We sell plastering machines by catalogue to small contractors and hire shops, and they all have the same complaint. The sprayer covers a wall in minutes, then two people spend hours striking it off. I want a wall screeding robot that levels and smooths the sprayed mortar with one operator. It works a strip 1,300 mm wide, from no more than 150 mm above the floor up to 3,000 mm, and does 50 m² an hour. Allow for 15 kg of mortar on the tool, 300 N of drag and 100 N of push from the wall. Site floors are up to 2.5° out in any direction, and the finished strip should still be plumb within 3 mm over its height. The coat's plane comes from the site's laser lines. Many rooms are low, so it must stop by itself under a ceiling.

With the working tool off, it has to go through a doorway 700 mm wide and 2,000 mm high and be no longer than 1,000 mm, for site lifts. Keep it under 225 kg. It runs on our 48 V, 35 Ah site battery (380 × 140 × 205 mm, 16 kg), with a lift drive of 750 W at most. Expect wet mortar, grit and a sponge-down every evening. The emergency stop follows ISO 13850.

We'd build 200 a year, and I'd like the build cost near €6,000. We cut, fold, weld and coat sheet, run lathes and mills (the tables take about a metre), and print jigs and covers. Outside we have the usual foundries, moulders, extruders, forges, rubber and board makers, and the drive and bearing catalogues.

# The design

**Three metres of wall through a two-metre door**

50 m² an hour is about 13 strips of 1.3 × 2.9 m, or four and a half minutes each. If a pass takes 12 s and setting up about as long, most of that time is left for moving along the wall. A driven base would save little and add two drives, so at €6,000 the operator pushes it.

A single mast would have to be about 3.17 m tall, because the guide reaches 170 mm above the working edge. That fails at the door. Three stages would close lower but need another set of rails. Two stages close to 1,970 mm, so I take two: a fixed stage 1,780 mm long and a moving stage of 1,880 mm, with a carriage on the moving one. With a moving stage of 1,830 mm the edge would reach 3,002 mm on a level floor, but on one 2.5° out both ways one end would stop near 2,955 mm. The extra 50 mm takes that end to 3,005 mm and still leaves 30 mm under the door.

Each stage could have its own motor. One rope does both jobs. It runs from a winch over a sheave at the mast's head, down round one at the moving stage's foot, up over one at its top and down to the carriage. Its pulls on the stage's two sheaves cancel, so the carriage climbs first, meets two buffers and takes the stage along. The controller sees one axis of 2,999 mm.

**What the rope has to pull**

I estimate 11 kg for carriage and blade and 34 kg for the moving stage. With mortar and drag, the carriage needs (11 + 15) × 9.81 + 300 = 555 N, and with the stage 889 N. A 48 V, 750 W servo gives 2.4 N m. Through a 50:1 worm at 62 % and a rope radius of 40 mm that is 2.4 × 50 × 0.62 / 0.04 = 1,860 N, at 251 mm/s.

That surplus is dangerous if the blade snags, so the drive is limited to 650 N for the carriage alone and 1,000 N with the stage. A snag then feels at most a steady 1,000 − 45 × 9.81 = 559 N. I estimate that 950 N would tip the robot, which is to be tested. The fixed wheels stand at the mast to keep that margin.

The rope is 3 mm, 7 × 19, and breaks at 6.4 kN, 6.4 times the limit. Sheaves are 18 rope diameters across at the rope's middle. The drum has 51 mm between flanges for 15.2 turns, which take 49 mm. Windows and caps stand 1 mm off the sheave rims, so a slack rope stays in its groove, and a roller switch stops the winch when the rope hangs loose.

**Stages too long for our mills**

Both stages are 6063 extrusions. The fixed one alone uses about 4.5 t a year (4,700 mm² × 1.78 m × 200), enough to carry a die, and the section puts metal where the threads are. We can't mill seats that long, so the size 20 rails lie on the extruded faces, trued with shim tape. The left rails are pushed against extruded ribs. The right ones are tightened as the blocks run, the back one with a key through holes in the fixed stage.

Two rails on the moving stage's back run in four blocks on the mast, 370 mm apart. Two more on its narrow sides carry the carriage. At full height the edge is 1,282 mm above the upper blocks. The wall's push bends the moving stage by 100 × 1,282³ / (3 × 69,000 × 1.0 × 10⁶) = 1.0 mm, before the span between the blocks and the other joints give. Mortar and drag, 295 mm out from the stage's neutral axis, bend it 447 × 295 × 1,282² / (2 × 69,000 × 1.0 × 10⁶) = 1.6 mm the other way.

**Standing plumb on a bad floor**

Jacking legs would need at least three drives and would have to lift the whole machine. I tilt the mast instead. A cradle rolls ±3° on a shaft in two pillow blocks, and the mast pitches ±4° on the cradle, held by a strut 1,020 mm long. A two-axis inclinometer of 0.01° on the fixed stage closes both loops.

Each axis has a self-locking 24 V cylinder of 2,000 N, so neither needs a brake.
- **Plumb.** The strut's arm is 1,276 × sin 22° = 478 mm, which gives 956 N m. Gas spring, weight, drag, mortar and a 4° lean add up to about 620 N m, or 1,300 N in the strut.
- **Level.** The arm is 147 mm, which gives 293 N m. A mast 3° off needs about 85 N m, and half the mortar and drag, on one half of the edge, 73 N m more. A snag at the blade's end puts 559 × 0.65 = 363 N m on it; the screw holds 3,000 N, or 440 N m. A mast still 3° off would add its 85 N m and pass that, so the controller must bar the lift until it is plumb.

Any play in the strut would show on the wall. A 600 N gas spring therefore leans on the mast with 600 × 0.403 = 242 N m, and the weight adds about 75. The wall pushes back with 100 × 2.73 = 273 N m, so the strut stays in tension by about 44 N m. That margin is thin, and a tired spring would use it up. A stronger one has to be chosen, allowing for tolerance, cold and age.

A third cylinder turns a cross shaft that presses rubber pads on the fixed wheels.

**The edge that touches the mortar**

The blade's frame is also longer than the mill's table, so it is a laser-cut web, a flat bar and an extruded foot, welded. A 1.9 mm strip of hard stainless, ground to a 20° bevel, is clamped under the foot with nine M6 screws in slots, so the edge can be set straight and replaced. Two 3 mm sight holes in the flange go under the laser line. The operator sets the coat's plane by moving the base, which saves a feed axis.

The blade comes off with its two arms. Each arm hangs by a dowel in a notch and butts the cross plate, so it returns to the same plane.

**Keeping mortar out**

The chassis is laser-cut plate and sawn square tube in S235 on a 9.53 mm deck, welded and powder coated. The hood is one 1.9 mm sheet rolled over both shoulders, with the console welded to it. At 200 a year, laser and press brake need no tooling. An aluminium plate edged with foam walls the electrics off from the mast and takes their heat, and eight cables cross it in glands. The ceiling switch's lead, which has to follow the moving stage, is coiled.

The emergency stop opens both channels of a safety relay. That drops the contactor and triggers the drive's safe torque off, and the motor's spring brake closes. Releasing the button starts nothing.

**Building and servicing it**

The chassis is welded first, then the cradle, brake and castors go on. The two stages are joined on a bench, where the rails are set, and the winch follows. The mast is pinned in the cradle, then come gas spring, strut, electrics, battery and hood. For service the rear cover lifts off four hooks after five screws, and one plug frees the hood's wiring.

**Check against the brief**

- **Strip 1,300 mm wide:** met. The steel edge is 1,300 mm long.
- **Lower limit 150 mm:** met. The edge reaches 66 mm on a level floor and about 112 mm at one end on the worst floor.
- **Upper limit 3,000 mm:** met. The edge reaches 3,052 mm on a level floor, and its worse end 2,955 + 50 = 3,005 mm on a floor 2.5° out both ways.
- **Low ceilings:** a roller switch trips about 23 mm before the blade's top touches; to be tested. It leaves about 195 mm under the ceiling for hand work. A ceiling 2° out meets the blade's end first, so each end needs a switch too.
- **Mortar, drag and push:** met by plumb and level drives on these figures. For the lift it isn't shown: the spare 1,000 − 889 = 111 N must cover friction in sheaves and blocks, and the worm's efficiency varies. Its torque limits have to be set by the pull measured in the rope. The brake's hold is to be tested, against 100 N of push and about 90 N from the slope.
- **Floor 2.5° out:** met, with ±3° and ±4°.
- **Plumb within 3 mm:** to be tested. The inclinometer can't see the moving stage bend, so the controller must correct for it by height and load.
- **Plane from the laser lines:** set by hand with the two sight holes; to be tested.
- **50 m² an hour, one operator:** to be tested. The machine's own moves take about 43 s a strip, with the brake.
- **Doorway and length:** met. It is 608 mm wide over the charging socket with the castors trailing, 1,970 mm high and 870 mm long over the handles.
- **Under 225 kg:** met on paper, at 203 kg by my tally of the pieces. To be weighed.
- **Battery and 750 W:** met. The deck holds the 380 × 140 × 205 mm battery, and at its 1,000 N limit the servo gives 1,000 × 0.251 / 0.62 = 405 W.
- **Wet mortar, grit and sponge-down:** to be tested. The rail blocks have scrapers, but the rails have no bellows and must get them.
- **ISO 13850:** laid out for it; at least PL c has to be shown by calculation, and the stop is to be tested.
- **€6,000:** not costed; every piece has still to be priced. The pushed base, the single lift motor, the like cylinders and the catalogue bearings serve it.

There are two more weak spots. Holding the blade when the rope breaks is a need still missed. There is one rope and no fall catch, so a broken rope would drop 45 kg and the mortar, and nobody may stand under the blade. Before release the carriage needs a catch on the stage, and the stage one on the mast, that grip as soon as the rope loses its pull. What they grip and what trips them has to be worked out. They have to be drop-tested, and their mass added to the rope's load. The model has neither catch. The wheel brake has no hand release if the battery dies; its cylinder needs a hand crank.

design.py (build123d, millimetres) builds the pieces and their assembly, and ends with product, the parts list, where each made piece names the folder of its shop programs. Its other words: bodies: what moves as one, the first standing still; joins: how the copies of a body hold; joints: a tree, each at 0 in the pose drawn; stops: copies that meet at the end of a range; loops: pins that close a linkage; couples: gears, screws, belts and cables; followers: pushed along until they touch; rolls: how it runs on the floor; cables: drawn only; order: each copy with the way it comes from, and how far; show: about six seconds of the product at work; along: threaded on before the wire is fixed; bends: pressed aside as the other moves; carries: the load of its use; yearly: how many are made in a year; spec: the ratings, loads, sizes and flows of such a product; aside: pushed off its place meanwhile; drives: what moves each axis; tools: tool points with their payload; unit: two parts of one bought reducer or screw. Part 1 of 5:

FILE: design.py
"""Wall screeding robot: a pushed base, a two-stage mast that sets itself plumb and level, and a 1,300 mm blade on one rope.

The operator stands at -y, the wall is at +y, and y = 0 is the cabinet's rear face.
"""
import math

from build123d import *


UP, DOWN, RIGHT, LEFT, FORE, AFT = (0, 0, 1), (0, 0, -1), (1, 0, 0), (-1, 0, 0), (0, 1, 0), (0, -1, 0)
SIDES = (-1, 1)
ON_BASE = (Align.CENTER, Align.CENTER, Align.MIN)
HANGING = (Align.CENTER, Align.CENTER, Align.MAX)


def sin(degrees):
    return math.sin(math.radians(degrees))


def cos(degrees):
    return math.cos(math.radians(degrees))


def grid(x, y, centre=(0, 0)):
    """The four corners of a rectangle x by y."""
    return [(centre[0] + i * x / 2, centre[1] + j * y / 2) for i in SIDES for j in SIDES]


def row(count, pitch, centre=0):
    return [centre + (k - (count - 1) / 2) * pitch for k in range(count)]


# ---------------------------------------------------------------- stock and fasteners
SHIM_T, SHEET, FLAT, PANEL_T, PLATE, DECK_T, THICK, HEAVY = 0.91, 1.9, 3.04, 4.76, 6.35, 9.53, 15.88, 19.05  # stock gauges
BEND_R = 2  # inside radius of every fold
WELD_PLAY = 0.2  # a shaft in a hole that is welded round
LEAD_IN = 0.5  # chamfer on shaft ends and bores
PITCH = {3: 0.5, 4: 0.7, 5: 0.8, 6: 1, 8: 1.25, 10: 1.5, 16: 2}
CLEAR = {3: 3.4, 4: 4.5, 5: 5.5, 6: 6.6, 8: 9, 10: 11}
COVER_HOLE = 6.6  # wide round an M5, to take up the play of welded and rolled pieces
COUNTERBORE = {5: 9.5, 6: 11}
CAP_HEAD = {3: (5.5, 3, 2.5), 4: (7, 4, 3), 5: (8.5, 5, 4), 6: (10, 6, 5), 8: (13, 8, 6), 10: (16, 10, 8)}  # ISO 4762: across, high, key
BUTTON_HEAD = {5: (9.5, 2.75, 3), 6: (10.5, 3.3, 4), 8: (14, 4.4, 5)}  # ISO 7380
SUNK_HEAD = {5: (11.2, 3.1, 3), 8: (17.92, 4.96, 5)}  # ISO 10642
LOCK_NUT = {6: (10, 5.2, 7), 8: (13, 6.8, 9.2), 10: (16, 8.4, 11.4)}  # ISO 7040: across flats, hexagon high, all high
CLINCH_SHANK, CLINCH_D, CLINCH_H = 6.4, 8.7, 2  # self-clinching nut M5
RIVET_NUT_HOLE, RIVET_NUT_HEAD, RIVET_NUT_HEAD_T, RIVET_NUT_L, RIVET_NUT_THREAD_L = 9, 13, 1.5, 14, 6.5  # M6
WASHER_D, WASHER_T = 20, 2  # ISO 7089 M10
DOWEL_D, DOWEL_L, DOWEL_SEAT = 8, 30, 7.97  # ISO 2338

# ---------------------------------------------------------------- wheels
WHEEL_D, WHEEL_W, CASTOR_H = 200, 50, 235
TRACK = 470
CASTOR_PLATE, CASTOR_BOLTS, CASTOR_T = (78, 120), (52, 95), 4
CASTOR_GAP, CASTOR_CROWN, CASTOR_RACE_H, CASTOR_AXLE = 59, 72, 14, 12  # between the legs, swivel race, axle bolt
SWIVEL_Y, TRAIL = 155, 55
FRONT_AXLE_Y = 630  # under the mast, so that it stands on a slope of 10 degrees with the blade at the top
SWIVEL_HOLES, FIXED_HOLES = [[spot for s in SIDES for spot in grid(*CASTOR_BOLTS, (s * TRACK / 2, y))] for y in (SWIVEL_Y, FRONT_AXLE_Y)]
NUT_PLATE = (72, 18)  # a fixed wheel covers its bolts, so they go in from above, into these strips

# ---------------------------------------------------------------- chassis
WIDTH = 550
DEPTH = 630
DECK_TOP = CASTOR_H + DECK_T
SKIRT_X = WIDTH / 2 - SHEET
SKIRT_H = 60  # its top lies under the hood
DECK_X, DECK_REAR, DECK_FRONT = SKIRT_X - FLAT, SHEET + FLAT, FRONT_AXLE_Y + CASTOR_PLATE[1] / 2
MAST_NOTCH_W, MAST_NOTCH_Y = 320, 605  # the carriage's cheeks pass through it at every plumb and level
RIB_L, RIB_H, RIB_Y = 380, 50, (430, 595)  # under the deck, between and ahead of the cradle's bearings
PLUG_D, PLUG_Z = 20, 256
TUBE, TUBE_R = 40, 4.5
TOWER_WALL = 3
TOWER_X = 215
GUSSET_L, GUSSET_H, GUSSET_LAND = 150, 380, 15
VENT_D = 5  # lets the closed beam breathe while it is welded
LUG_H, LUG_R = 48, 14

# ---------------------------------------------------------------- pins and sheaves
PIN_D, PIN_PLAY, PIN_HEAD_D, PIN_HEAD_H, PIN_TAIL = 10, 0.04, 15, 3, 4.5
FORK_W = 33
PIN_GRIP = FORK_W + 0.2
CLIP_GROOVE_D, CLIP_GROOVE_W, CLIP_D, CLIP_T = 8, 1.05, 16, 1  # DIN 6799 8
BIG_GROOVE_D, BIG_GROOVE_W, BIG_CLIP_D, BIG_CLIP_T = 12, 1.35, 23, 1.3  # DIN 6799 12
ROPE_D, ROPE_X = 3, 32  # 7 x 19, grade 1960; it breaks at 6.4 kN
SHEAVE_D, SHEAVE_W, SHEAVE_R = 60, 16, 9 * ROPE_D  # SHEAVE_R: to the rope's middle
SHEAVE_GROOVE_W, SHEAVE_FLARE, SHEAVE_CHAMFER, SHEAVE_SHOULDER_D = 4, 45, 3, 26  # the groove is one and a half ropes deep
RIM_GAP = ROPE_D / 3  # between a sheave's rim and its window or cap, so that a slack rope stays in the groove
BEARING_D, BEARING_W, BEARING_RING_D = 30, 9, 16.4  # 6200
BEARING_SEAT = 29.98  # N7, for an outer ring that turns under its load
CIRCLIP_GROOVE_D, CIRCLIP_GROOVE_W, CIRCLIP_T = 31.4, 1.3, 1.2  # DIN 472 30
SLOT_W, SLOT_L, SLOT_R = 19, SHEAVE_D + 2 * RIM_GAP, 6  # the sheave's window in each bracket
FORK_ABOVE, CAP_L, CAP_FROM, CAP_SCREW_AT = 25, 34, 10, 18  # heights above the pin, and CAP_L the cap's length; a folded cap closes each fork that is open at the top
SPACER_D, SPACER_BORE, SPACER_L = 14, 10.1, 4.9

# ---------------------------------------------------------------- pillow blocks: bore, shaft height, foot length, bolts apart, foot thickness, hub radius, ring across, ring's short and long end
UCP204 = dict(bore=20, high=33.3, long=127, bolts=95, foot=14, hub=31.7, ring=28.2, short=12.7, far=18.3)
UCP205 = dict(bore=25, high=36.5, long=140, bolts=105, foot=15, hub=34.5, ring=33.7, short=14.3, far=19.8)
PILLOW_W, PILLOW_HUB_W, PILLOW_SLOT, GRUB_AT, GRUB_L = 38, 22, (18, 13), 14.5, 6
SEAT_PLAY = 0.02  # a turned journal in an insert's bore

# ---------------------------------------------------------------- electric cylinders, 24 V
CYLINDER_IN, CYLINDER_STROKE, CYLINDER_N, CYLINDER_SPEED = 230, 100, 2000, 3  # pin to pin drawn in, stroke, force, mm a second
ROD_D, ROD_L, BARREL_D, BARREL_TOP = 22, 204, 36, 180
GEARBOX_W, GEARBOX_FROM, GEARBOX_H, CAN_D, CAN_OFF, CAN_L = 48, 20, 36, 42, 42, 72
EYE_T, EYE_SLOT, EYE_BORE, CLEVIS_L, CLEVIS_SLOT_L = 24, 8.2, 10.04, 46, 38
BALL_D, BALL_W, BALL_BORE, BALL_EYE_D, BALL_EYE_W, ROD_STUD = 25.4, 19, 14.03, 36, 13.5, 16  # rod end 14 (ISO 12240-4)

# ---------------------------------------------------------------- wheel brake
BRAKE_Y, BRAKE_Z = FRONT_AXLE_Y - 125, CASTOR_H - UCP204["high"]
BRAKE_BEARING_X, BRAKE_ARM_X, BRAKE_CRANK_X = 254, 222, -170
BRAKE_SHAFT_D, BRAKE_HUB_R, BRAKE_LEG_W = 25, 26, 20
BRAKE_SHOULDER_X, BRAKE_END_X = BRAKE_BEARING_X - UCP204["short"], BRAKE_BEARING_X + UCP204["far"]
BRAKE_CRANK_L = DECK_TOP + LUG_H - BRAKE_Z
BRAKE_CYLINDER_L = 295
CRANK_SLOT = (14, 60)
PAD_D, PAD_H, STUD_L, PAD_THREAD_L = 40, 20, 12, 18
PAD_ANGLE, BRAKE_FREE, BRAKE_ON = 20, 4, 8  # the pads meet the treads above the axles, after so many degrees, and are pressed on to so many
PAD_OUT = (FRONT_AXLE_Y - BRAKE_Y) * cos(PAD_ANGLE) + (BRAKE_Z - WHEEL_D / 2) * sin(PAD_ANGLE) - WHEEL_D / 2 - PAD_H
PAD_DOWN = (BRAKE_Z - WHEEL_D / 2) * cos(PAD_ANGLE) - (FRONT_AXLE_Y - BRAKE_Y) * sin(PAD_ANGLE)

# ---------------------------------------------------------------- fixed stage
MAST_Y, MAST_W, MAST_T = 620, 218, 40
MAST_BOTTOM, MAST_TOP = 50, 1830
MAST_CHANNEL_W, MAST_WEB, MAST_VOID = 82, 8, (53, 82)
MAST_GROOVES, GROOVE_W, GROOVE_DEEP = (61, 87), 2, 0.6
MAST_ROW_D, MAST_ROW_TOP, MAST_ROW_COUNT = 5, 1785, 29  # a key reaches the back rails' screws through these holes
SPARE_D, SPARE_X, SPARE_Z = 4, (62, 100), (1180, 1274, 1450)
BEARING_X = 91
PIVOT_Y = MAST_Y - UCP204["high"]
PLUMB_Z = 326
STRUT_Z = 1602
CROSS_SHAFT_L = 220
LEVEL_RANGE, PLUMB_RANGE = 3, 4

# ---------------------------------------------------------------- cradle
ROLL_Z = DECK_TOP + UCP205["high"]
ROLL_BEARING_Y = (400, 518)
CRADLE_Y, CRADLE_W, CRADLE_BELOW, CRADLE_ABOVE = 545, 140, 26, 74
ROLL_COLLAR_D, ROLL_END_Y = 30, 378
ROLL_JOURNAL_L = ROLL_BEARING_Y[1] + UCP205["short"] - ROLL_END_Y
ROLL_SHAFT_L = CRADLE_Y + THICK - ROLL_END_Y
EAR_X, EAR_R, EAR_BORE = 56, 22, 20.03
EAR_L = PIVOT_Y - CRADLE_Y - THICK
LEVEL_ANGLE, LEVEL_CYLINDER_L, LEVEL_HUB_R = 40, 280, 25
LEVEL_Y = CRADLE_Y - PLATE / 2
LEVEL_FOOT = (LEVEL_CYLINDER_L * cos(LEVEL_ANGLE), LEVEL_Y, DECK_TOP + LUG_H)
LEVEL_TIP = (0, LEVEL_Y, DECK_TOP + LUG_H + LEVEL_CYLINDER_L * sin(LEVEL_ANGLE))
LEVEL_ARM_L = LEVEL_TIP[2] - ROLL_Z

# ---------------------------------------------------------------- strut
STRUT_X = -13
STRUT_ANGLE, STRUT_L, STRUT_CYLINDER_L, STRUT_WALL = 22, 1020, 280, 2
STRUT_TUBE_L = STRUT_L - STRUT_CYLINDER_L - THICK
STRUT_FOOT = (STRUT_X, PIVOT_Y - STRUT_L * sin(STRUT_ANGLE), STRUT_Z - STRUT_L * cos(STRUT_ANGLE))
TOWER_Y, BEAM_TOP = STRUT_FOOT[1], STRUT_FOOT[2] - LUG_H
SLEEVE_D, SLEEVE_L, PINCH_SCREWS, PINCH_L = 34, 70, row(2, 30), 16
STRUT_PIN_D, STRUT_SLIDE = 14, 22  # the foot's ball slides so far each way along its pin as the mast is levelled
STRUT_FORK_W = BALL_W + 2 * (STRUT_SLIDE + PLATE)
STRUT_PIN_GRIP, STRUT_PIN_TAIL = STRUT_FORK_W + 1, 5.5

# ---------------------------------------------------------------- gas spring 8/18
GAS_SPRING_L = 485  # length extended, between the balls' middles
GAS_SPRING_STROKE = 200  # stroke
GAS_SPRING_ROD = 8  # rod diameter
GAS_SPRING_TUBE = 18  # tube diameter
GAS_SPRING_BODY = 242  # tube length
GAS_SPRING_BALL = 10  # ball diameter
GAS_SPRING_RISE = 11  # ball's middle above the bracket
GAS_SPRING_HEAD = 16  # socket's outer diameter
GAS_SPRING_SHANK = 10  # socket's shank diameter
GAS_SPRING_END = 20  # ball's middle to the shank's end
GAS_SPRING_TH = 6  # stud's thread
GAS_SPRING_TL = 12.5  # length of the stud's thread
GAS_SPRING_HEX = 8  # across the stud's flats
GAS_SPRING_N = 600  # push when extended
GAS_HEAD = (MAST_W / 2 + GAS_SPRING_RISE, MAST_Y + MAST_T / 2, 750)
GAS_FOOT = (GAS_HEAD[0], *STRUT_FOOT[1:])
GAS_FITTED = math.dist(GAS_HEAD, GAS_FOOT)

# ---------------------------------------------------------------- rails and blocks, size 20 (ISO 12090)
RAIL_W, RAIL_H, RAIL_WAIST, RAIL_PITCH, RAIL_HOLE, RAIL_SINK = 20, 17.5, 14.6, 60, 6, 8.5
RAIL_X = 73
GUIDE_H, BLOCK_GAP, BLOCK_PLAY = 30, 4.6, 0.04
NIPPLE_D, NIPPLE_L, NIPPLE_BELOW = 6, 10, 6  # for grease, on each block's lower end
FLANGED_L, FLANGED_STEEL, FLANGED_W, FLANGED_BODY, FLANGE_T, FLANGED_HOLES = 77.5, 50.5, 63, 42, 10, (40, 53)
LONG_L, LONG_STEEL, LONG_W, LONG_HOLES, LONG_THREAD = 92, 65, 44, (50, 32), 6
FLANGED_Z = (1400, 1770)
FLANGED_SCREWS = [(x, z) for s in SIDES for high in FLANGED_Z for z, x in grid(*FLANGED_HOLES, (high, s * RAIL_X))]

# ---------------------------------------------------------------- moving stage
STAGE_Y = MAST_Y + MAST_T + GUIDE_H
STAGE_L, STAGE_BOTTOM, STAGE_T = 1880, 585, 50
STAGE_TOP = STAGE_BOTTOM + STAGE_L
STAGE_W, STAGE_LIP_W, STAGE_LIP_T = 207, 224, 4
STAGE_CHANNEL_W, STAGE_WEB = 120, 6
STAGE_WALLS = dict(inner=4, outer=10, back=8, front=8)
STAGE_SPARES = [(s * 99, z) for s in SIDES for z in (2048, 2317)] + [(-47, 1868)]
# The stages are longer than the mill's table, so the rails' seats stay as extruded and are trued with shim tape
DATUM_RIB = 3  # the two left rails are pushed against these ribs; the right ones are tightened as the blocks run along them
KEY_HOLE_Z = STAGE_BOTTOM + 900  # a key reaches the stage blocks' screws through four holes at this height
BACK_RAIL_Z = row(31, RAIL_PITCH, STAGE_BOTTOM + STAGE_L / 2)
BUFFER_D, BUFFER_L, BUFFER_X, BUFFER_Z = 30, 45, 98.5, 2385
BUSH_L, CORE_D, CORE_HEAD_D, CORE_HEAD_T, CORE_FLOOR = 30, 20, 26, 3, 8  # every buffer is a metal core in polyurethane
BUSH_CORE_L = BUSH_L + CORE_HEAD_T
CORE_L, GLUE_GAP = BUFFER_L - 4, 0.1  # the cores under the closed buffers
LOW_STOP_X, LOW_STOP_Z = 79, STAGE_BOTTOM + 35  # on the stage's front; at the steepest plumb and level the blade stops 4 mm above the floor
SIDE_RAIL_Y = STAGE_Y + 28
SIDE_RAIL_L, SIDE_RAIL_TOP = 1830, STAGE_TOP - 40
SIDE_RAIL_MID = SIDE_RAIL_TOP - SIDE_RAIL_L / 2
SIDE_RAIL_Z = row(31, RAIL_PITCH, SIDE_RAIL_MID)
POST_X, POST_Z = -14, 1791
POST_THREAD_L = 22  # a buffered post on each stage; they meet at full height
STAGE_UP = 770  # the edge passes 3,000 before the stage switch trips, even on a floor 2.5 degrees out
STAGE_DOWN = BUFFER_Z - BUFFER_D / 2 - MAST_TOP
STAGE_POST_Z = POST_Z - BUFFER_D - STAGE_UP

# ---------------------------------------------------------------- the rope's three sheaves and their brackets
HEAD_SHEAVE = (ROPE_X, MAST_Y + 18, MAST_TOP + 43)
HEAD_T, HEAD_TAB_T, HEAD_TAB_L, HEAD_THREAD_L = 40, 5, 35, 10
HEAD_SEAT, HEAD_BACK = MAST_TOP - HEAD_SHEAVE[2], MAST_Y - HEAD_TAB_T - HEAD_SHEAVE[1]
HEAD_SCREW_Z = (MAST_TOP - 27, MAST_TOP - 10)
FOOT_FORK_T, FOOT_FORK_L, FOOT_FORK_SCREWS, FOOT_FORK_THREAD_L, FOOT_WINDOW_D = 30, 100, (20, 78), 16, 56
FOOT_SHEAVE = (ROPE_X, STAGE_Y + STAGE_WEB + FOOT_FORK_T / 2, STAGE_BOTTOM + 55)
TOP_SHEAVE = (ROPE_X - SHEAVE_R, STAGE_Y + 40, STAGE_TOP - 33)
BRIDGE_L, BRIDGE_H, BRIDGE_BODY_L = 180, 42, 82
BRIDGE_SCREWS = grid(156, 24, (0, TOP_SHEAVE[2] + FORK_ABOVE - BRIDGE_H / 2))
BRIDGE_EAR_T = TOP_SHEAVE[1] + FORK_W / 2 - STAGE_Y - STAGE_T

# ---------------------------------------------------------------- carriage
CARRIAGE_Z, CHEEK_H, ARM_TIP_H = 2374, 100, 66
CHEEK_X = STAGE_W / 2 + GUIDE_H
CHEEK_SPARES, CHEEK_SPARE_L = row(2, 26), 14  # tapped holes in the cheek's edge
# The cross plate meets two buffers on the bridge and takes the stage along, so the blocks' end caps meet nothing
TOP_STOP_X, TOP_STOP_Z = 56, CARRIAGE_Z + CHEEK_H / 2 + BUFFER_D / 2
BLADE_DOWN = CARRIAGE_Z - CHEEK_H / 2 - BUFFER_D / 2 - LOW_STOP_Z
LIFT_DOWN = BLADE_DOWN + STAGE_DOWN
CHEEK_TIP_Y, ARM_H, ARM_SCREWS = 850, 94, (44, 56)
DOWEL_UP, NOTCH_W, NOTCH_FLARE = 38, DOWEL_D + 0.2, 2  # each arm hangs by a dowel in its cheek's notch, and butts the cross plate
CHEEK_BEHIND, CHEEK_STRAIGHT, CHEEK_SINK = 24, 64, {5: 5.4, 6: 6.5}  # from the block's middle; depth of the counterbores
CROSS_Y, CROSS_SCREWS = 756, row(3, 36)
CROSS_L = 2 * (CHEEK_X - SHIM_T)  # the shims are picked to suit the extrusion's width
ANCHOR_W, ANCHOR_L, ANCHOR_H, ANCHOR_SCREWS = 32, 36, 20, row(2, 18)
ANCHOR = (TOP_SHEAVE[0] - SHEAVE_R, TOP_SHEAVE[1], CARRIAGE_Z - 38)
ARM_THREAD_L, CROSS_THREAD_L, ANCHOR_THREAD_L = 25, 21, 19
TERMINAL_L = 42

# ---------------------------------------------------------------- blade
BLADE_L, BLADE_Y, BLADE_BOTTOM, BLADE_H = 1300, 965, 2318, 148
WINDOW_X, WINDOW_W, WINDOW_H, WINDOW_Z, WINDOW_R = (267, 515), 230, 85, 2390, 8
BLADE_FLANGE_W, BLADE_FLANGE_T = 20, PLATE
SIGHT_D, SIGHTS = 3, [(x, -BLADE_FLANGE_W / 2) for x in row(2, BLADE_L - 40)]  # the operator brings both under the site's laser line, which sets the coat's plane
BLADE_SCREWS = [(s * (CHEEK_X - THICK / 2), CARRIAGE_Z + z) for s in SIDES for z in row(2, 40)]
BLADE_RAKE = 20  # the strip slopes down to the wall
FOOT_W, FOOT_T, FOOT_SEAT = 62, 6, 35  # FOOT_SEAT: from the foot's rear edge to the web
FOOT_RIDGE_T, FOOT_RIDGE_FROM = 12, 14  # the foot is so thick at the strip's threads, from so far off its rear edge up to the web
STRIP_W, STRIP_T, STRIP_BEVEL, STRIP_LAND, STRIP_SLOT_L = 80, SHEET, 20, 0.4, 12  # the slots let the edge be set straight
CLAMP_W, CLAMP_T, STRIP_SCREW_AT, STRIP_SCREWS = 38, 4, 20, row(9, 150)

# ---------------------------------------------------------------- winch
WINCH_PLATE_Z, WINCH_PLATE_H, WINCH_PLATE_SCREWS = 888, 260, (190, 226)
REDUCER_FOOT, REDUCER_BACK, REDUCER_W, REDUCER_L, REDUCER_HOLES = 60, 84, 86, 120, (70, 80)  # size 050 worm reducer
REDUCER_FOOT_T, REDUCER_POCKET = 8, (36, 25, 64)  # its feet, and the room behind them for nuts
REDUCER_CENTRES, REDUCER_INPUT, REDUCER_RATIO, OUTPUT_D, OUTPUT_L = 50, 80, 50, 40, 92
WINCH = (-58, MAST_Y - DECK_T - REDUCER_FOOT, 856)  # the middle of the reducer's output
WINCH_PLATE_SUNK = grid(*REDUCER_HOLES, (WINCH[0], WINCH_PLATE_Z - WINCH[2]))
MOTOR_W, MOTOR_L, MOTOR_CAP_L = 80, 149, 18
MOTOR_FLANGE_T, MOTOR_PILOT, MOTOR_CIRCLE, MOTOR_SHAFT, MOTOR_SHAFT_L = 10, 70, 90, 19, 35  # 80 mm servo flange
MOTOR_HOLES = grid(MOTOR_CIRCLE * sin(45), MOTOR_CIRCLE * sin(45))
MOTOR_NM, MOTOR_PEAK_NM, MOTOR_RPM, WORM_EFFICIENCY = 2.4, 4.8, 3000, 0.62
CARRIAGE_PULL, STAGE_PULL = 650, 1000  # N in the rope at the drive's two torque limits: for the carriage alone, and with the stage
DRUM_D, DRUM_FLANGE_D, DRUM_FLANGE_T, DRUM_L, DRUM_BORE = 77, 100, 4, 65, 25
DRUM_X = WINCH[0] + OUTPUT_L / 2
DRUM_R = (DRUM_D + ROPE_D) / 2
GRIP_FLANGE_T, ROPE_HOLE_D, ROPE_HOLE_R, ROPE_GRIP_L = 10, 3.5, 40.5, 12  # the flange that holds the rope's end
DRUM_SHAFT_L, DRUM_THREAD_L = OUTPUT_L + DRUM_L - 1, 20
KEY_W, KEY_H, KEY_L, KEY_SUNK, KEY_HUB = 8, 7, 50, 4, 3.3  # DIN 6885 A
KEY_AT = (OUTPUT_L / 2, OUTPUT_L + DRUM_L / 2)
END_PLATE_D = 36
GUARD_W, GUARD_TOP = 121, 1028
GUARD_Y, GUARD_H, GUARD_SIDE_L, GUARD_ROOF_L, GUARD_FLOOR_L, GUARD_RELIEF = 490, 238, 162, 128, 114, 6
GUARD_SLOT, GUARD_SLOT_Y = (66, 11), 104  # for the rope; too narrow for a finger
GUARD_SCREWS = [(MAST_Y + MAST_T / 2, z) for z in (830, 970)]
WALL_AT = (MAST_W / 2 + SHEET - GUARD_W, MAST_Y - DECK_T, GUARD_TOP)  # a wall round the drum's thick flange closes the guard's left side
WALL_L, WALL_FOOT_W, WALL_FOOT_H, WALL_HOLE_D, WALL_GAP = WALL_AT[1] - GUARD_Y, 24, 100, DRUM_FLANGE_D + 4, 0.5
WALL_SCREWS = [(WALL_AT[0] - 15, z) for z in (950, 1000)]
KEEPER_L, KEEPER_W, KEEPER_Z, KEEPER_SCREWS = 112, 18, 1241, row(2, 95)
KEEPER_OFF = 30

# ---------------------------------------------------------------- sensors on the mast: x, z, width, height, depth
JUNCTION = (-23, 1408, 58, 35, 30)
INCLINOMETER = (-23, 1365, 58, 40, 24)
CEILING_SWITCH = (-30, 2454, 40, 28, 22)
SENSOR_SCREWS, SWITCH_SCREWS, SENSOR_FLOOR = row(2, 22), row(2, 20), 5
SLACK_SWITCH = (78, 945, *CEILING_SWITCH[2:])  # on the winch plate; the taut rope holds its roller in
LEVER_OFF, LEVER_HUB_D, LEVER_HUB_W, SPINDLE_D = 8, 10, 6, 5
LEVER_L, LEVER_LEAN, LEVER_SWING, ROLLER_D = 70, 47, 45, 16  # the ceiling trips it at 20 degrees, 24 mm before the stage's top
FEELER_L, FEELER_D, FEELER_FROM, FEELER_SWING = 75, 10, 22, 20  # the slack switch's long roller
PLUG_L, PLUG_BODY_D, PLUG_OFF = 36, 18, 11
SADDLE_X, SADDLE_SCREWS, SADDLE_H = -98, row(2, 20), 17
PROX_L, PROX_W, PROX_T, PROX_HOLES = 56, 18, 12, row(2, 14, 11)
STAGE_SWITCH = (ROPE_X - FORK_W / 2, MAST_Y - 2, MAST_TOP + 10)
FLAG = (STAGE_SWITCH[0] - PROX_T / 2, STAGE_SWITCH[2] - STAGE_UP + 5)  # a steel screw that faces that switch from 13 mm below the top, set to a 4 mm gap
HOME_OFF = 10  # keeps the home switch from the stage's lip, so that it senses only the carriage's block, 4 mm away
HOME_SWITCH = (MAST_W / 2 + HOME_OFF, MAST_Y + 16, CARRIAGE_Z - LIFT_DOWN)
LEAD_CLIP, LEAD_CLIP_Z, LEAD_OFF = (12, 12, 7), (1720, 1540), 4  # hold the stage switch's lead in the channel

# ---------------------------------------------------------------- hood and rear cover
HOOD_BOTTOM, HOOD_TOP, HOOD_R = 278, 808, 65
HOOD_H = HOOD_TOP - HOOD_BOTTOM
SCREW_Z, COVER_SCREWS = 286, row(5, 122.5)
SIDE_SCREWS = row(4, 150, 345)
HOOD_NOTCH_W, HOOD_NOTCH_Y, STRUT_SLOT_W, STRUT_SLOT_Y, CUT_R = 330, 410, 100, 228, 8
CONSOLE_OPENING, CONSOLE_OPENING_Y = (360, 130), 98
HOOD_TAB, HOOD_TAB_X, HOOD_TAB_SCREW = (46, TUBE), 185, 9  # on the tower's legs; they take the push on the handles from the hood
TOWER_H = HOOD_TOP - SHEET - PLATE - DECK_TOP
HOOD_TOP_SCREWS = [(s * (HOOD_TAB_X - HOOD_TAB_SCREW), TOWER_Y) for s in SIDES]
RIM_W, RIM_TOP_W = 32, 55
FOAM_W, FOAM_T, FOAM_GAP = 10, 3, 2  # behind the rear cover and the hatch, pressed to two thirds
HOOKS = [(s * x, z) for x, z in ((150, 762), (252, 500)) for s in SIDES]  # where the cover hangs in the rim's slots
HOOK_L, HOOK_H, HOOK_DROP, HOOK_RAMP, HOOK_SLOT = 12, 12, 8, 1.5, (4.5, 22)
CHARGE_Y, CHARGE_Z, CHARGE_FLANGE_D = 45, 298, 52
CHARGE_THREAD, CHARGE_NOTCH_R = 28, 21

# ---------------------------------------------------------------- console; places on the slope are (x, up the slope)
CONSOLE_W, RISER, SLOPE, SLOPE_L = 400, 20, 55, 220
CONSOLE_Y, CONSOLE_DEPTH = 5.5, 183  # the rear cover lifts off its hooks behind the key switch
CONSOLE_H = RISER + SLOPE_L * sin(SLOPE)
BUTTON_X, BUTTON_ROWS = 148, row(3, 50, 130)
STOP_AT = (-BUTTON_X, BUTTON_ROWS[2])
BUTTONS = [(s * BUTTON_X, up) for s in SIDES for up in BUTTON_ROWS if (s * BUTTON_X, up) != STOP_AT]
BUTTON_THREAD, STOP_THREAD, PORT_THREAD, LOCK_THREAD, PANEL_PLAY = 19, 16, 16, 10, 0.2
PORTS = [(s * 40, 26) for s in SIDES]
GAUGE_AT, GAUGE_FACE, GAUGE_WINDOW = (138, 23), (62, 34), (44, 10)
GAUGE_CUT = (56, 26)
SCREEN_AT, SCREEN_BEZEL, SCREEN_GLASS = (0, 124), (200, 146), (154, 86)
PANE_T, PANE_LAP, BEZEL_LIP, GASKET_T, GASKET_ROOM = 1, 4, 0.8, 1.5, 1  # a pane lies behind its bezel's lip
SCREEN_CUT, SCREEN_DEEP, BEZEL_T = (192, 138), 34, 6
FRAME, FRAME_H, FRAME_FLOOR, FRAME_WALL, LID_T, LID_HINGES, LID_CATCHES = (214, 166), 14, 1.5, 3, 2.5, row(2, 128), row(2, 80)
LID_AXIS = FRAME[1] / 2 + 5
SCREEN_SCREWS, BRACKET_L, BRACKET_FOOT, BRACKET_OUT = (100, 118), 124, 10, 16  # the brackets that draw the screen to the panel
BRACKET_H = SCREEN_DEEP - FRAME_FLOOR
HATCH, HATCH_OPENING, HATCH_Z = (376, 186), (330, 146), 100  # in the console's back
HATCH_SCREWS = [(x, y) for x in row(3, 178) for y in row(2, 166)]
HANDLE_X, HANDLE_SCREWS, HANDLE_D, HANDLE_OFF, HANDLE_FOOT_D, HANDLE_LEAN = 185, (25, 207), 24, 50, 17, 22
HANDLE_SEAT = 8  # under the screw's head
HANDLE_PLATE = (CONSOLE_W - 2 * SHEET - 2 * HANDLE_X, 198)  # welded into the corner behind each handle
LOCK_X, LOCK_Z = -186, 10

# ---------------------------------------------------------------- battery and electrics
BATTERY, BATTERY_Y = (380, 140, 205), 82
CHOCK, CHOCK_X, CHOCK_PLAY = (80, 20), 110, 0.7
CABINET_H, PANEL_GAP = HOOD_TOP - SHEET - DECK_TOP, 4  # the mounting plate walls the electrics off from the mast
TAPE_W, TAPE_T, TAPE_SQUEEZE = 16, 5, 2  # foam tape stands 6 beyond the plate's edge and is pressed to 4
GLAND_THREAD, MOTOR_GLAND_THREAD, GLAND_THREAD_L, GLAND_Z = 16, 20, 15, 508
GLAND_SIZES = {GLAND_THREAD: (8, 19, 22), MOTOR_GLAND_THREAD: (13, 24, 27)}  # thickest cable, across its own flats and its nut's
GLAND_X = dict(motor=-100, encoder=-62, slack=-22, home=18, mast=53, plumb=88, level=123, brake=158)
SMALL_GLAND_X = [x for name, x in GLAND_X.items() if name != "motor"]
STRAP_Y, STRAP_W, STRAP_FOOT, STRAP_SCREW_X = BATTERY_Y, 30, 32, 210
PANEL_Y = TOWER_Y - TUBE / 2 - RIVET_NUT_HEAD_T - PANEL_T
PANEL_SCREW_Z = row(3, 220, 545)
PANEL_SCREWS = [(s * TOWER_X, z) for s in SIDES for z in PANEL_SCREW_Z]
MODULE_EAR, MODULE_EAR_T = 12, 3
MODULES = {  # x and z on the mounting plate, width, height, depth, cooling fins
    "Servo drive": (-115, 722, 140, 90, 40, 12),
    "Controller": (45, 722, 110, 90, 60, 0),
    "Converter": (160, 722, 60, 74, 32, 6),
    "Braking resistor": (-130, 628, 100, 36, 20, 9),
    "Terminal strip": (-5, 628, 80, 22, 20, 0),
    "Contactor": (-150, 552, 50, 48, 60, 0),
    "Main fuse": (-50, 552, 60, 24, 26, 0),
    "Fuse block": (26, 552, 36, 30, 26, 0),
    "Safety relay": (-228, 695, 23, 99, 114, 0),
    "Harness socket": (-222, 590, 36, 40, 30, 0),
}
HARNESS_THREAD, HARNESS_THREAD_L, HARNESS_RING_D, HARNESS_PLUG_D, HARNESS_PLUG_L = 28, 12, 36, 30, 45
MODULE_SCREWS = [(x + s * (w + MODULE_EAR) / 2, z) for x, z, w, *_ in MODULES.values() for s in SIDES]
BOARD, BOARD_T, BOARD_AT, BOARD_HOLES, BOARD_HOLE_D = (130, 85), 1.6, (125, 580), (120, 75), 3.2
STANDOFF_D, STANDOFF_L = 4.2, 12

# Every tapped hole in the deck, by its thread
DECK_THREADS = {
    6: [(s * STRAP_SCREW_X, STRAP_Y) for s in SIDES],
    8: SWIVEL_HOLES,
}
DECK_BOLTS = grid(2 * BRAKE_BEARING_X, UCP204["bolts"], (0, BRAKE_Y)) + [(x, y) for y in ROLL_BEARING_Y for x in row(2, UCP205["bolts"])]

# Holes in the two stages: face, places on it (across, height above the floor), size, depth, tapped or plain
MAST_HOLES = [
    ("back", [(s * RAIL_X, MAST_ROW_TOP - k * RAIL_PITCH) for s in SIDES for k in range(MAST_ROW_COUNT)], MAST_ROW_D, MAST_T + 4, False),
    ("back", [(s * x, z) for s in SIDES for x in SPARE_X for z in SPARE_Z], SPARE_D, MAST_WEB + 4, False),
    ("back", [spot for z in (PLUMB_Z, STRUT_Z) for spot in grid(2 * BEARING_X, UCP204["bolts"], (0, z))], 10, 22, True),
    ("back", grid(*WINCH_PLATE_SCREWS, (0, WINCH_PLATE_Z)), 8, 22, True),
    ("back", [(x, KEEPER_Z) for x in KEEPER_SCREWS], 5, 17, True),
    ("back", [(ROPE_X, z) for z in HEAD_SCREW_Z], 5, MAST_WEB + 5, True),
    ("back", [(box[0] + x, box[1]) for box in (JUNCTION, INCLINOMETER) for x in SENSOR_SCREWS], 4, MAST_WEB + 5, True),
    ("back", [(SADDLE_X, JUNCTION[1] + z) for z in SADDLE_SCREWS], 4, 13, True),
    ("back", [(POST_X, POST_Z), JUNCTION[:2]], CLEAR[8], MAST_WEB + 4, False),
    ("front", FLANGED_SCREWS, 5, 15, True),
    ("right", GUARD_SCREWS, 5, 13, True),
    ("right", [GAS_HEAD[1:]], GAS_SPRING_TH, GAS_SPRING_TL + 5, True),
    ("right", [(HOME_SWITCH[1] + y, HOME_SWITCH[2]) for y in PROX_HOLES], 3, 12, True),
]
STAGE_HOLES = [
    ("back", [(s * RAIL_X, z) for s in SIDES for z in BACK_RAIL_Z], 5, STAGE_WALLS["back"] + 5, True),
    ("back", [(s * BUFFER_X, BUFFER_Z) for s in SIDES] + [FLAG], 6, STUD_L + 5, True),
    ("back", [(POST_X, STAGE_POST_Z)], CLEAR[8], STAGE_WEB + 4, False),
    ("back", STAGE_SPARES + [(s * (RAIL_X - FLANGED_HOLES[1] / 2), KEY_HOLE_Z) for s in SIDES], MAST_ROW_D, STAGE_WEB + 4, False),
    ("back", [(s * (RAIL_X + FLANGED_HOLES[1] / 2), KEY_HOLE_Z) for s in SIDES], MAST_ROW_D, STAGE_T + 4, False),
    ("back", [(CEILING_SWITCH[0] + x, CEILING_SWITCH[1]) for x in SWITCH_SCREWS], 4, STAGE_WEB + 5, True),
    ("back", grid(*FOOT_FORK_SCREWS, (ROPE_X, FOOT_SHEAVE[2])), CLEAR[5], STAGE_WEB + 4, False),
    ("back", [(ROPE_X, FOOT_SHEAVE[2])], FOOT_WINDOW_D, STAGE_WEB + 17, False),
    ("front", BRIDGE_SCREWS, 5, STAGE_WALLS["front"] + 5, True),
    ("front", [(s * LOW_STOP_X, LOW_STOP_Z) for s in SIDES], 6, STAGE_WALLS["front"] + 6, True),
    *[(side, [(SIDE_RAIL_Y, z) for z in SIDE_RAIL_Z], 5, STAGE_WALLS["outer"] + 5, True) for side in ("left", "right")],
]


# ================================================================ shapes that several pieces share
def at(point, z=UP, x=None):
    """The place whose origin is the point and whose z and x run the given ways."""
    return Plane(point, x or (FORE if abs(z[0]) == 1 else RIGHT), z).location


def lever(hub_r, length, tip_r):
    """Two round ends and their tangents: the hub at the origin, the tip on +y."""
    lean = (hub_r - tip_r) / length
    out = math.sqrt(1 - lean * lean)
    with BuildSketch() as outline:
        Circle(hub_r)
        with Locations((0, length)):
            Circle(tip_r)
        Polygon((-hub_r * out, hub_r * lean), (hub_r * out, hub_r * lean), (tip_r * out, length + tip_r * lean), (-tip_r * out, length + tip_r * lean), align=None)
    return outline.sketch


def folded(points, radius=BEND_R):
    """The section of a folded sheet whose left-hand face runs through the points."""
    turns = [(b[0] - a[0]) * (c[1] - b[1]) - (b[1] - a[1]) * (c[0] - b[0]) for a, b, c in zip(points, points[1:], points[2:])]
    with BuildSketch() as section:
        with BuildLine():
            FilletPolyline(*points, radius=[radius if turn > 0 else radius + SHEET for turn in turns])
            offset(amount=SHEET, side=Side.RIGHT)
        make_face()
    return section.sketch


def arch(width, height, radius):
    """The hood's outline, hanging from the origin: square below, with round shoulders."""
    with BuildSketch() as outline:
        Rectangle(width, height, align=(Align.CENTER, Align.MAX))
        fillet(outline.vertices().group_by(Axis.Y)[-1], radius)
    return outline.sketch


def square_tube(wall):
    with BuildSketch() as section:
        RectangleRounded(TUBE, TUBE, TUBE_R)
        RectangleRounded(TUBE - 2 * wall, TUBE - 2 * wall, TUBE_R - wall, mode=Mode.SUBTRACT)
    return section.sketch


def stage_mouths(face, spots, width, thickness, back, bottom):
    """Where holes enter a stage, in its own coordinates: each a place whose z points out of the metal."""
    if face in ("back", "front"):
        return [at((x, 0 if face == "back" else thickness, z - bottom), AFT if face == "back" else FORE) for x, z in spots]
    side = 1 if face == "right" else -1
    return [at((side * width / 2, y - back, z - bottom), (side, 0, 0)) for y, z in spots]


def mast_mouths(face, spots):
    return stage_mouths(face, spots, MAST_W, MAST_T, MAST_Y, MAST_BOTTOM)


def moving_mouths(face, spots):
    return stage_mouths(face, spots, STAGE_W, STAGE_T, STAGE_Y, STAGE_BOTTOM)


# ================================================================ chassis
def make_deck():
    with BuildPart() as deck:
        with BuildSketch() as plan:
            with Locations((0, DECK_REAR)):
                Rectangle(2 * DECK_X, DECK_FRONT - DECK_REAR, align=(Align.CENTER, Align.MIN))
            with Locations((0, MAST_NOTCH_Y)):
                RectangleRounded(MAST_NOTCH_W, DEPTH, CUT_R, align=(Align.CENTER, Align.MIN), mode=Mode.SUBTRACT)
            fillet(plan.vertices().group_by(Axis.Y)[-1], CUT_R)
            with Locations(*DECK_BOLTS):
                Circle(CLEAR[10] / 2, mode=Mode.SUBTRACT)
            with Locations(*FIXED_HOLES):
                Circle(CLEAR[8] / 2, mode=Mode.SUBTRACT)
            with Locations((BRAKE_CRANK_X, BRAKE_Y)):
                SlotOverall(CRANK_SLOT[1], CRANK_SLOT[0], rotation=90, mode=Mode.SUBTRACT)
            for thread, spots in DECK_THREADS.items():
                with Locations(*spots):
                    Circle(thread / 2, mode=Mode.SUBTRACT)
        extrude(plan.sketch, DECK_T)
    return deck.part


def make_deck_rib():
    with BuildPart() as rib:
        with BuildSketch() as outline:
            Rectangle(RIB_L, RIB_H, align=(Align.CENTER, Align.MAX))
            chamfer(outline.vertices().group_by(Axis.Y)[0], RIB_H - GUSSET_LAND)
        extrude(amount=PLATE)
    return rib.part


def make_castor_nut_plate():
    with BuildPart() as plate:
        with BuildSketch():
            RectangleRounded(*NUT_PLATE, 3)
            with Locations(*[(x, 0) for x in row(2, CASTOR_BOLTS[0])]):
                Circle(8 / 2, mode=Mode.SUBTRACT)
        extrude(amount=PLATE)
    return plate.part


def make_rear_skirt():
    with BuildPart() as skirt:
        with BuildSketch():
            Rectangle(2 * SKIRT_X, SKIRT_H, align=(Align.CENTER, Align.MIN))
            with Locations(*[(x, SCREW_Z - CASTOR_H) for x in COVER_SCREWS]):
                Circle(CLINCH_SHANK / 2, mode=Mode.SUBTRACT)
            with Locations((0, PLUG_Z - CASTOR_H)):
                Circle(PLUG_D / 2, mode=Mode.SUBTRACT)
        extrude(amount=FLAT)
    return skirt.part


def make_side_skirt():
    with BuildPart() as skirt:
        with BuildSketch():
            with Locations((DECK_REAR, 0)):
                Rectangle(DEPTH - SHEET - DECK_REAR, SKIRT_H, align=Align.MIN)
            with Locations(*[(y, SCREW_Z - CASTOR_H) for y in SIDE_SCREWS]):
                Circle(CLINCH_SHANK / 2, mode=Mode.SUBTRACT)
            with Locations((CHARGE_Y, CHARGE_Z - CASTOR_H)):  # room for the charging socket's nut
                Circle(CHARGE_NOTCH_R, mode=Mode.SUBTRACT)
        extrude(amount=FLAT)
    return skirt.part


def make_tower_leg():
    with BuildPart() as leg:
        extrude(square_tube(TOWER_WALL), TOWER_H)
        with Locations(*[at((0, -TUBE / 2, z - DECK_TOP), AFT) for z in PANEL_SCREW_Z]):
            Hole(RIVET_NUT_HOLE / 2, 2 * TOWER_WALL)
    return leg.part


def make_tower_beam():
    with BuildPart() as beam:
        extrude(square_tube(TOWER_WALL), TOWER_X - TUBE / 2, both=True)
        with Locations(at((0, -TUBE / 2, 0), AFT)):
            Hole(VENT_D / 2, 2 * TOWER_WALL)
    return beam.part


def make_hood_tab():
    with BuildPart() as tab:
        with BuildSketch():
            RectangleRounded(*HOOD_TAB, 3)
            with Locations((-HOOD_TAB_SCREW, 0)):
                Circle(5 / 2, mode=Mode.SUBTRACT)
        extrude(amount=PLATE)
    return tab.part


def make_gusset():
    with BuildPart() as gusset:
        with BuildSketch():
            Polygon((0, GUSSET_LAND), (GUSSET_LAND, 0), (GUSSET_L, 0), (GUSSET_L, GUSSET_LAND), (GUSSET_LAND, GUSSET_H), (0, GUSSET_H), align=None)
        extrude(amount=PLATE)
    return gusset.part


def lug_outline():
    with BuildSketch() as outline:
        Rectangle(2 * LUG_R, LUG_H, align=(Align.CENTER, Align.MAX))
        Circle(LUG_R)
    return outline.sketch


def make_lug(bore=PIN_D):
    with BuildPart() as lug:
        extrude(lug_outline(), PLATE)
        with Locations((0, 0, PLATE)):
            CounterSinkHole(bore / 2, bore / 2 + LEAD_IN, counter_sink_angle=90)
    return lug.part


def make_strut_lug():
    return make_lug(BALL_BORE)


def make_spring_lug():
    with BuildPart() as lug:
        extrude(lug_outline(), PLATE)
        Hole(GAS_SPRING_TH / 2)
    return lug.part


def make_pin():
    """One headed pin for the cylinders' eyes and the sheaves; the head bears at z = 0."""
    with BuildPart() as pin:
        Cylinder(PIN_HEAD_D / 2, PIN_HEAD_H, align=ON_BASE)
        Cylinder((PIN_D - PIN_PLAY) / 2, PIN_GRIP + PIN_TAIL, align=HANGING)
        ends = pin.edges().group_by(Axis.Z)
        chamfer(ends[0] + ends[-1], LEAD_IN)
        with BuildSketch(Plane.XY.offset(-PIN_GRIP)):
            Circle(PIN_D)
            Circle(CLIP_GROOVE_D / 2, mode=Mode.SUBTRACT)
        extrude(amount=-CLIP_GROOVE_W, mode=Mode.SUBTRACT)
    return pin.part


# ================================================================ wheel brake
def make_brake_shaft():
    with BuildPart() as shaft:
        Cylinder(BRAKE_SHAFT_D / 2, 2 * BRAKE_SHOULDER_X)
        Cylinder((UCP204["bore"] - SEAT_PLAY) / 2, 2 * BRAKE_END_X)
        ends = shaft.edges().group_by(Axis.Z)
        chamfer(ends[0] + ends[-1], LEAD_IN)
    return shaft.part


def make_brake_arm():
    """The pad stands on the face that looks along +x."""
    toe = -PAD_DOWN - PAD_D / 2
    with BuildPart() as arm:
        with BuildSketch():
            Circle(BRAKE_HUB_R)
            Polygon((-BRAKE_HUB_R * cos(30), -BRAKE_HUB_R * sin(30)), (PAD_OUT - BRAKE_LEG_W, toe), (PAD_OUT, toe), (PAD_OUT, toe + PAD_D), (BRAKE_HUB_R, 0), align=None)
            Circle((BRAKE_SHAFT_D + WELD_PLAY) / 2, mode=Mode.SUBTRACT)
        extrude(amount=HEAVY)
        with Locations(at((PAD_OUT, -PAD_DOWN, HEAVY / 2), RIGHT)):
            Hole(8 / 2, PAD_THREAD_L)
    return arm.part


def make_brake_crank():
    with BuildPart() as crank:
        with BuildSketch():
            add(lever(BRAKE_HUB_R, BRAKE_CRANK_L, LUG_R))
            Circle((BRAKE_SHAFT_D + WELD_PLAY) / 2, mode=Mode.SUBTRACT)
        extrude(amount=PLATE)
        with Locations((0, BRAKE_CRANK_L, PLATE)):
            CounterSinkHole(PIN_D / 2, PIN_D / 2 + LEAD_IN, counter_sink_angle=90)
    return crank.part


# ================================================================ cradle
def make_roll_shaft():
    with BuildPart() as shaft:
        Cylinder((UCP205["bore"] - SEAT_PLAY) / 2, ROLL_JOURNAL_L, align=ON_BASE)
        with Locations((0, 0, ROLL_JOURNAL_L)):
            Cylinder(ROLL_COLLAR_D / 2, ROLL_SHAFT_L - ROLL_JOURNAL_L, align=ON_BASE)
        ends = shaft.edges().group_by(Axis.Z)
        chamfer(ends[0] + ends[-1], LEAD_IN)
    return shaft.part


def make_cradle_plate():
    with BuildPart() as plate:
        with BuildSketch():
            with Locations((0, -CRADLE_BELOW)):
                RectangleRounded(CRADLE_W, CRADLE_BELOW + CRADLE_ABOVE, 4, align=(Align.CENTER, Align.MIN))
            Circle((ROLL_COLLAR_D + WELD_PLAY) / 2, mode=Mode.SUBTRACT)
        extrude(amount=THICK)
    return plate.part

def make_cradle_ear():
    with BuildPart() as ear:
        with BuildSketch():
            Rectangle(EAR_L, 2 * EAR_R, align=(Align.MAX, Align.CENTER))
            Circle(EAR_R)
        extrude(amount=THICK)
        with Locations((0, 0, THICK)):
            CounterSinkHole(EAR_BORE / 2, EAR_BORE / 2 + 2 * LEAD_IN, counter_sink_angle=90)
        with Locations(at((0, EAR_R, THICK / 2), FORE)):  # set screw on the cross shaft
            Hole(6 / 2, EAR_R)
    return ear.part


def make_level_arm():
    with BuildPart() as arm:
        with BuildSketch():
            add(lever(LEVEL_HUB_R, LEVEL_ARM_L, LUG_R))
            Circle((ROLL_COLLAR_D + WELD_PLAY) / 2, mode=Mode.SUBTRACT)
        extrude(amount=PLATE)
        with Locations((0, LEVEL_ARM_L, PLATE)):
            CounterSinkHole(PIN_D / 2, PIN_D / 2 + LEAD_IN, counter_sink_angle=90)
    return arm.part


def make_cross_shaft():
    with BuildPart() as shaft:
        Cylinder(UCP204["bore"] / 2, CROSS_SHAFT_L)
        chamfer(shaft.edges().filter_by(GeomType.CIRCLE), 2 * LEAD_IN)
    return shaft.part


# ================================================================ strut
def make_strut_tube():
    with BuildPart() as tube:
        extrude(square_tube(STRUT_WALL), STRUT_TUBE_L)
        with Locations(at((0, 0, STRUT_TUBE_L), FORE)):  # coped to the sleeve
            Cylinder(SLEEVE_D / 2, 2 * TUBE, mode=Mode.SUBTRACT)
    return tube.part


def make_strut_foot():
    with BuildPart() as foot:
        with BuildSketch():
            RectangleRounded(TUBE, TUBE, TUBE_R)
            Circle(ROD_STUD / 2, mode=Mode.SUBTRACT)
        extrude(amount=THICK)
    return foot.part


def make_strut_sleeve():
    with BuildPart() as sleeve:
        Cylinder(SLEEVE_D / 2, SLEEVE_L)
        Hole(EAR_BORE / 2)
        chamfer(sleeve.edges().filter_by(GeomType.CIRCLE), LEAD_IN)
        with Locations(*[at((SLEEVE_D / 2, 0, z), RIGHT) for z in PINCH_SCREWS]):
            Hole(5 / 2, SLEEVE_D / 2)
    return sleeve.part


def make_strut_pin():
    """The cylinder's ball slides along it under load; pin and bore are greased with molybdenum disulphide paste, at assembly and with the rails."""
    with BuildPart() as pin:
        Cylinder(STRUT_PIN_D / 2, STRUT_PIN_GRIP + 2 * STRUT_PIN_TAIL)
        chamfer(pin.edges().filter_by(GeomType.CIRCLE), LEAD_IN)
        with BuildSketch(*[Plane.XY.offset(z) for z in row(2, STRUT_PIN_GRIP + BIG_GROOVE_W)]):
            Circle(STRUT_PIN_D)
            Circle(BIG_GROOVE_D / 2, mode=Mode.SUBTRACT)
        extrude(amount=BIG_GROOVE_W / 2, both=True, mode=Mode.SUBTRACT)
    return pin.part


# ================================================================ mast
def fixed_stage_section():
    """Back on y = 0, an open channel for the rope toward the wall, a hollow chord each side."""
    with BuildSketch() as section:
        RectangleRounded(MAST_W, MAST_T, 1, align=(Align.CENTER, Align.MIN))
        with Locations((0, MAST_WEB)):
            RectangleRounded(MAST_CHANNEL_W, 2 * MAST_T, 2, align=(Align.CENTER, Align.MIN), mode=Mode.SUBTRACT)
        with Locations(*[(s * sum(MAST_VOID) / 2, MAST_T / 2) for s in SIDES]):
            RectangleRounded(MAST_VOID[1] - MAST_VOID[0], MAST_T - 2 * MAST_WEB, 2, mode=Mode.SUBTRACT)
        with Locations(*[(s * x, 0) for s in SIDES for x in MAST_GROOVES]):
            Polygon((-GROOVE_W / 2, 0), (GROOVE_W / 2, 0), (0, GROOVE_DEEP), align=None, mode=Mode.SUBTRACT)
    return section.sketch


def make_fixed_stage():
    with BuildPart() as stage:
        extrude(fixed_stage_section(), MAST_TOP - MAST_BOTTOM)
        for face, spots, size, depth, _ in MAST_HOLES:
            with Locations(*mast_mouths(face, spots)):
                Hole(size / 2, depth)
    return stage.part


def moving_stage_section():
    """Back on y = 0 with a lip each side, an open channel for the rope, and two boxes that carry the rails."""
    box_w = (STAGE_W - STAGE_CHANNEL_W) / 2 - STAGE_WALLS["inner"] - STAGE_WALLS["outer"]
    with BuildSketch() as section:
        RectangleRounded(STAGE_W, STAGE_T, 1, align=(Align.CENTER, Align.MIN))
        RectangleRounded(STAGE_LIP_W, STAGE_LIP_T, 1, align=(Align.CENTER, Align.MIN))
        with Locations((-RAIL_X + (RAIL_W + DATUM_RIB) / 2, 0)):
            RectangleRounded(DATUM_RIB, 2 * DATUM_RIB, 0.5)
        with Locations((-STAGE_W / 2, SIDE_RAIL_Y - STAGE_Y - (RAIL_W + DATUM_RIB) / 2)):
            RectangleRounded(2 * DATUM_RIB, DATUM_RIB, 0.5)
        with Locations((0, STAGE_WEB)):
            RectangleRounded(STAGE_CHANNEL_W, 2 * STAGE_T, 2, align=(Align.CENTER, Align.MIN), mode=Mode.SUBTRACT)
        with Locations(*[(s * (STAGE_CHANNEL_W / 2 + STAGE_WALLS["inner"] + box_w / 2), STAGE_WALLS["back"]) for s in SIDES]):
            RectangleRounded(box_w, STAGE_T - STAGE_WALLS["back"] - STAGE_WALLS["front"], 2, align=(Align.CENTER, Align.MIN), mode=Mode.SUBTRACT)
    return section.sketch


def make_moving_stage():
    with BuildPart() as stage:
        extrude(moving_stage_section(), STAGE_L)
        for face, spots, size, depth, _ in STAGE_HOLES:
            with Locations(*moving_mouths(face, spots)):
                Hole(size / 2, depth)
    return stage.part


def make_stop_post():
    with BuildPart() as post:
        Cylinder(CORE_D / 2, CORE_L, align=ON_BASE)
        chamfer(post.edges().filter_by(GeomType.CIRCLE), LEAD_IN)
        Hole(8 / 2, POST_THREAD_L)
    return post.part


def make_stage_buffer_core():
    with BuildPart() as core:
        Cylinder(CORE_D / 2, CORE_L, align=ON_BASE)
        chamfer(core.edges().filter_by(GeomType.CIRCLE), LEAD_IN)
        with Locations((0, 0, CORE_L)):
            CounterBoreHole(CLEAR[6] / 2, COUNTERBORE[6] / 2, CORE_L - CORE_FLOOR)
    return core.part


def make_buffer_core():
    with BuildPart() as core:
        Cylinder(CORE_D / 2, BUSH_CORE_L, align=ON_BASE)
        with Locations((0, 0, BUSH_CORE_L)):
            Cylinder(CORE_HEAD_D / 2, CORE_HEAD_T, align=HANGING)
        ends = core.edges().group_by(Axis.Z)
        chamfer(ends[0] + ends[-1], LEAD_IN)
        with Locations((0, 0, BUSH_CORE_L)):
            CounterBoreHole(CLEAR[6] / 2, COUNTERBORE[6] / 2, BUSH_CORE_L - CORE_FLOOR)
    return core.part


def make_sheave():
    """The bearing's seat opens toward +z; its outer ring lies between a shoulder and a circlip."""
    with BuildPart() as sheave:
        Cylinder(SHEAVE_D / 2, SHEAVE_W)
        chamfer(sheave.edges().filter_by(GeomType.CIRCLE), SHEAVE_CHAMFER)
        Hole(SHEAVE_SHOULDER_D / 2)
        with Locations((0, 0, -BEARING_W / 2)):
            Cylinder(BEARING_SEAT / 2, SHEAVE_W, align=ON_BASE, mode=Mode.SUBTRACT)
        chamfer(sheave.edges().group_by(Axis.Z)[-1].sort_by(SortBy.RADIUS)[0], LEAD_IN)
        with Locations((0, 0, BEARING_W / 2)):
            Cylinder(CIRCLIP_GROOVE_D / 2, CIRCLIP_GROOVE_W, align=ON_BASE, mode=Mode.SUBTRACT)
        with BuildSketch(Plane.XZ):
            with Locations(Location((SHEAVE_R + (SHEAVE_GROOVE_W - ROPE_D) / 2, 0), -90)):
                add(lever(SHEAVE_GROOVE_W / 2, SHEAVE_W, SHEAVE_GROOVE_W / 2 + SHEAVE_W * sin(SHEAVE_FLARE / 2)))
        revolve(axis=Axis.Z, mode=Mode.SUBTRACT)
    return sheave.part


def make_sheave_spacer():
    with BuildPart() as spacer:
        Cylinder(SPACER_D / 2, SPACER_L, align=ON_BASE)
        Hole(SPACER_BORE / 2)
    return spacer.part


HEAD_SUNK = [at((0, z - HEAD_SHEAVE[2], HEAD_BACK), DOWN) for z in HEAD_SCREW_Z]
HEAD_CAP_THREADS = [at((s * FORK_W / 2, CAP_SCREW_AT, 0), (s, 0, 0)) for s in SIDES]
HEAD_THREADS = [at((FORK_W / 2, STAGE_SWITCH[2] - HEAD_SHEAVE[2], STAGE_SWITCH[1] + y - HEAD_SHEAVE[1]), RIGHT) for y in PROX_HOLES]
FOOT_FORK_THREADS = [at((x, y, FOOT_FORK_T / 2)) for x, y in grid(*FOOT_FORK_SCREWS)]
BRIDGE_HOLES = [at((x - TOP_SHEAVE[0], FORK_W / 2, z - TOP_SHEAVE[2]), FORE) for x, z in BRIDGE_SCREWS]
BRIDGE_STOP_THREADS = [at((s * TOP_STOP_X - TOP_SHEAVE[0], FORK_W / 2, TOP_STOP_Z - TOP_SHEAVE[2]), FORE) for s in SIDES]
BRIDGE_CAP_THREADS = [at((0, s * FORK_W / 2, CAP_SCREW_AT), (0, s, 0)) for s in SIDES]
CAP_X, CAP_TOP = FORK_W / 2 + SHEET, SLOT_L / 2 + SHEET
CAP_LINE = [(-CAP_X, CAP_FROM), (-CAP_X, CAP_TOP), (CAP_X, CAP_TOP), (CAP_X, CAP_FROM)]
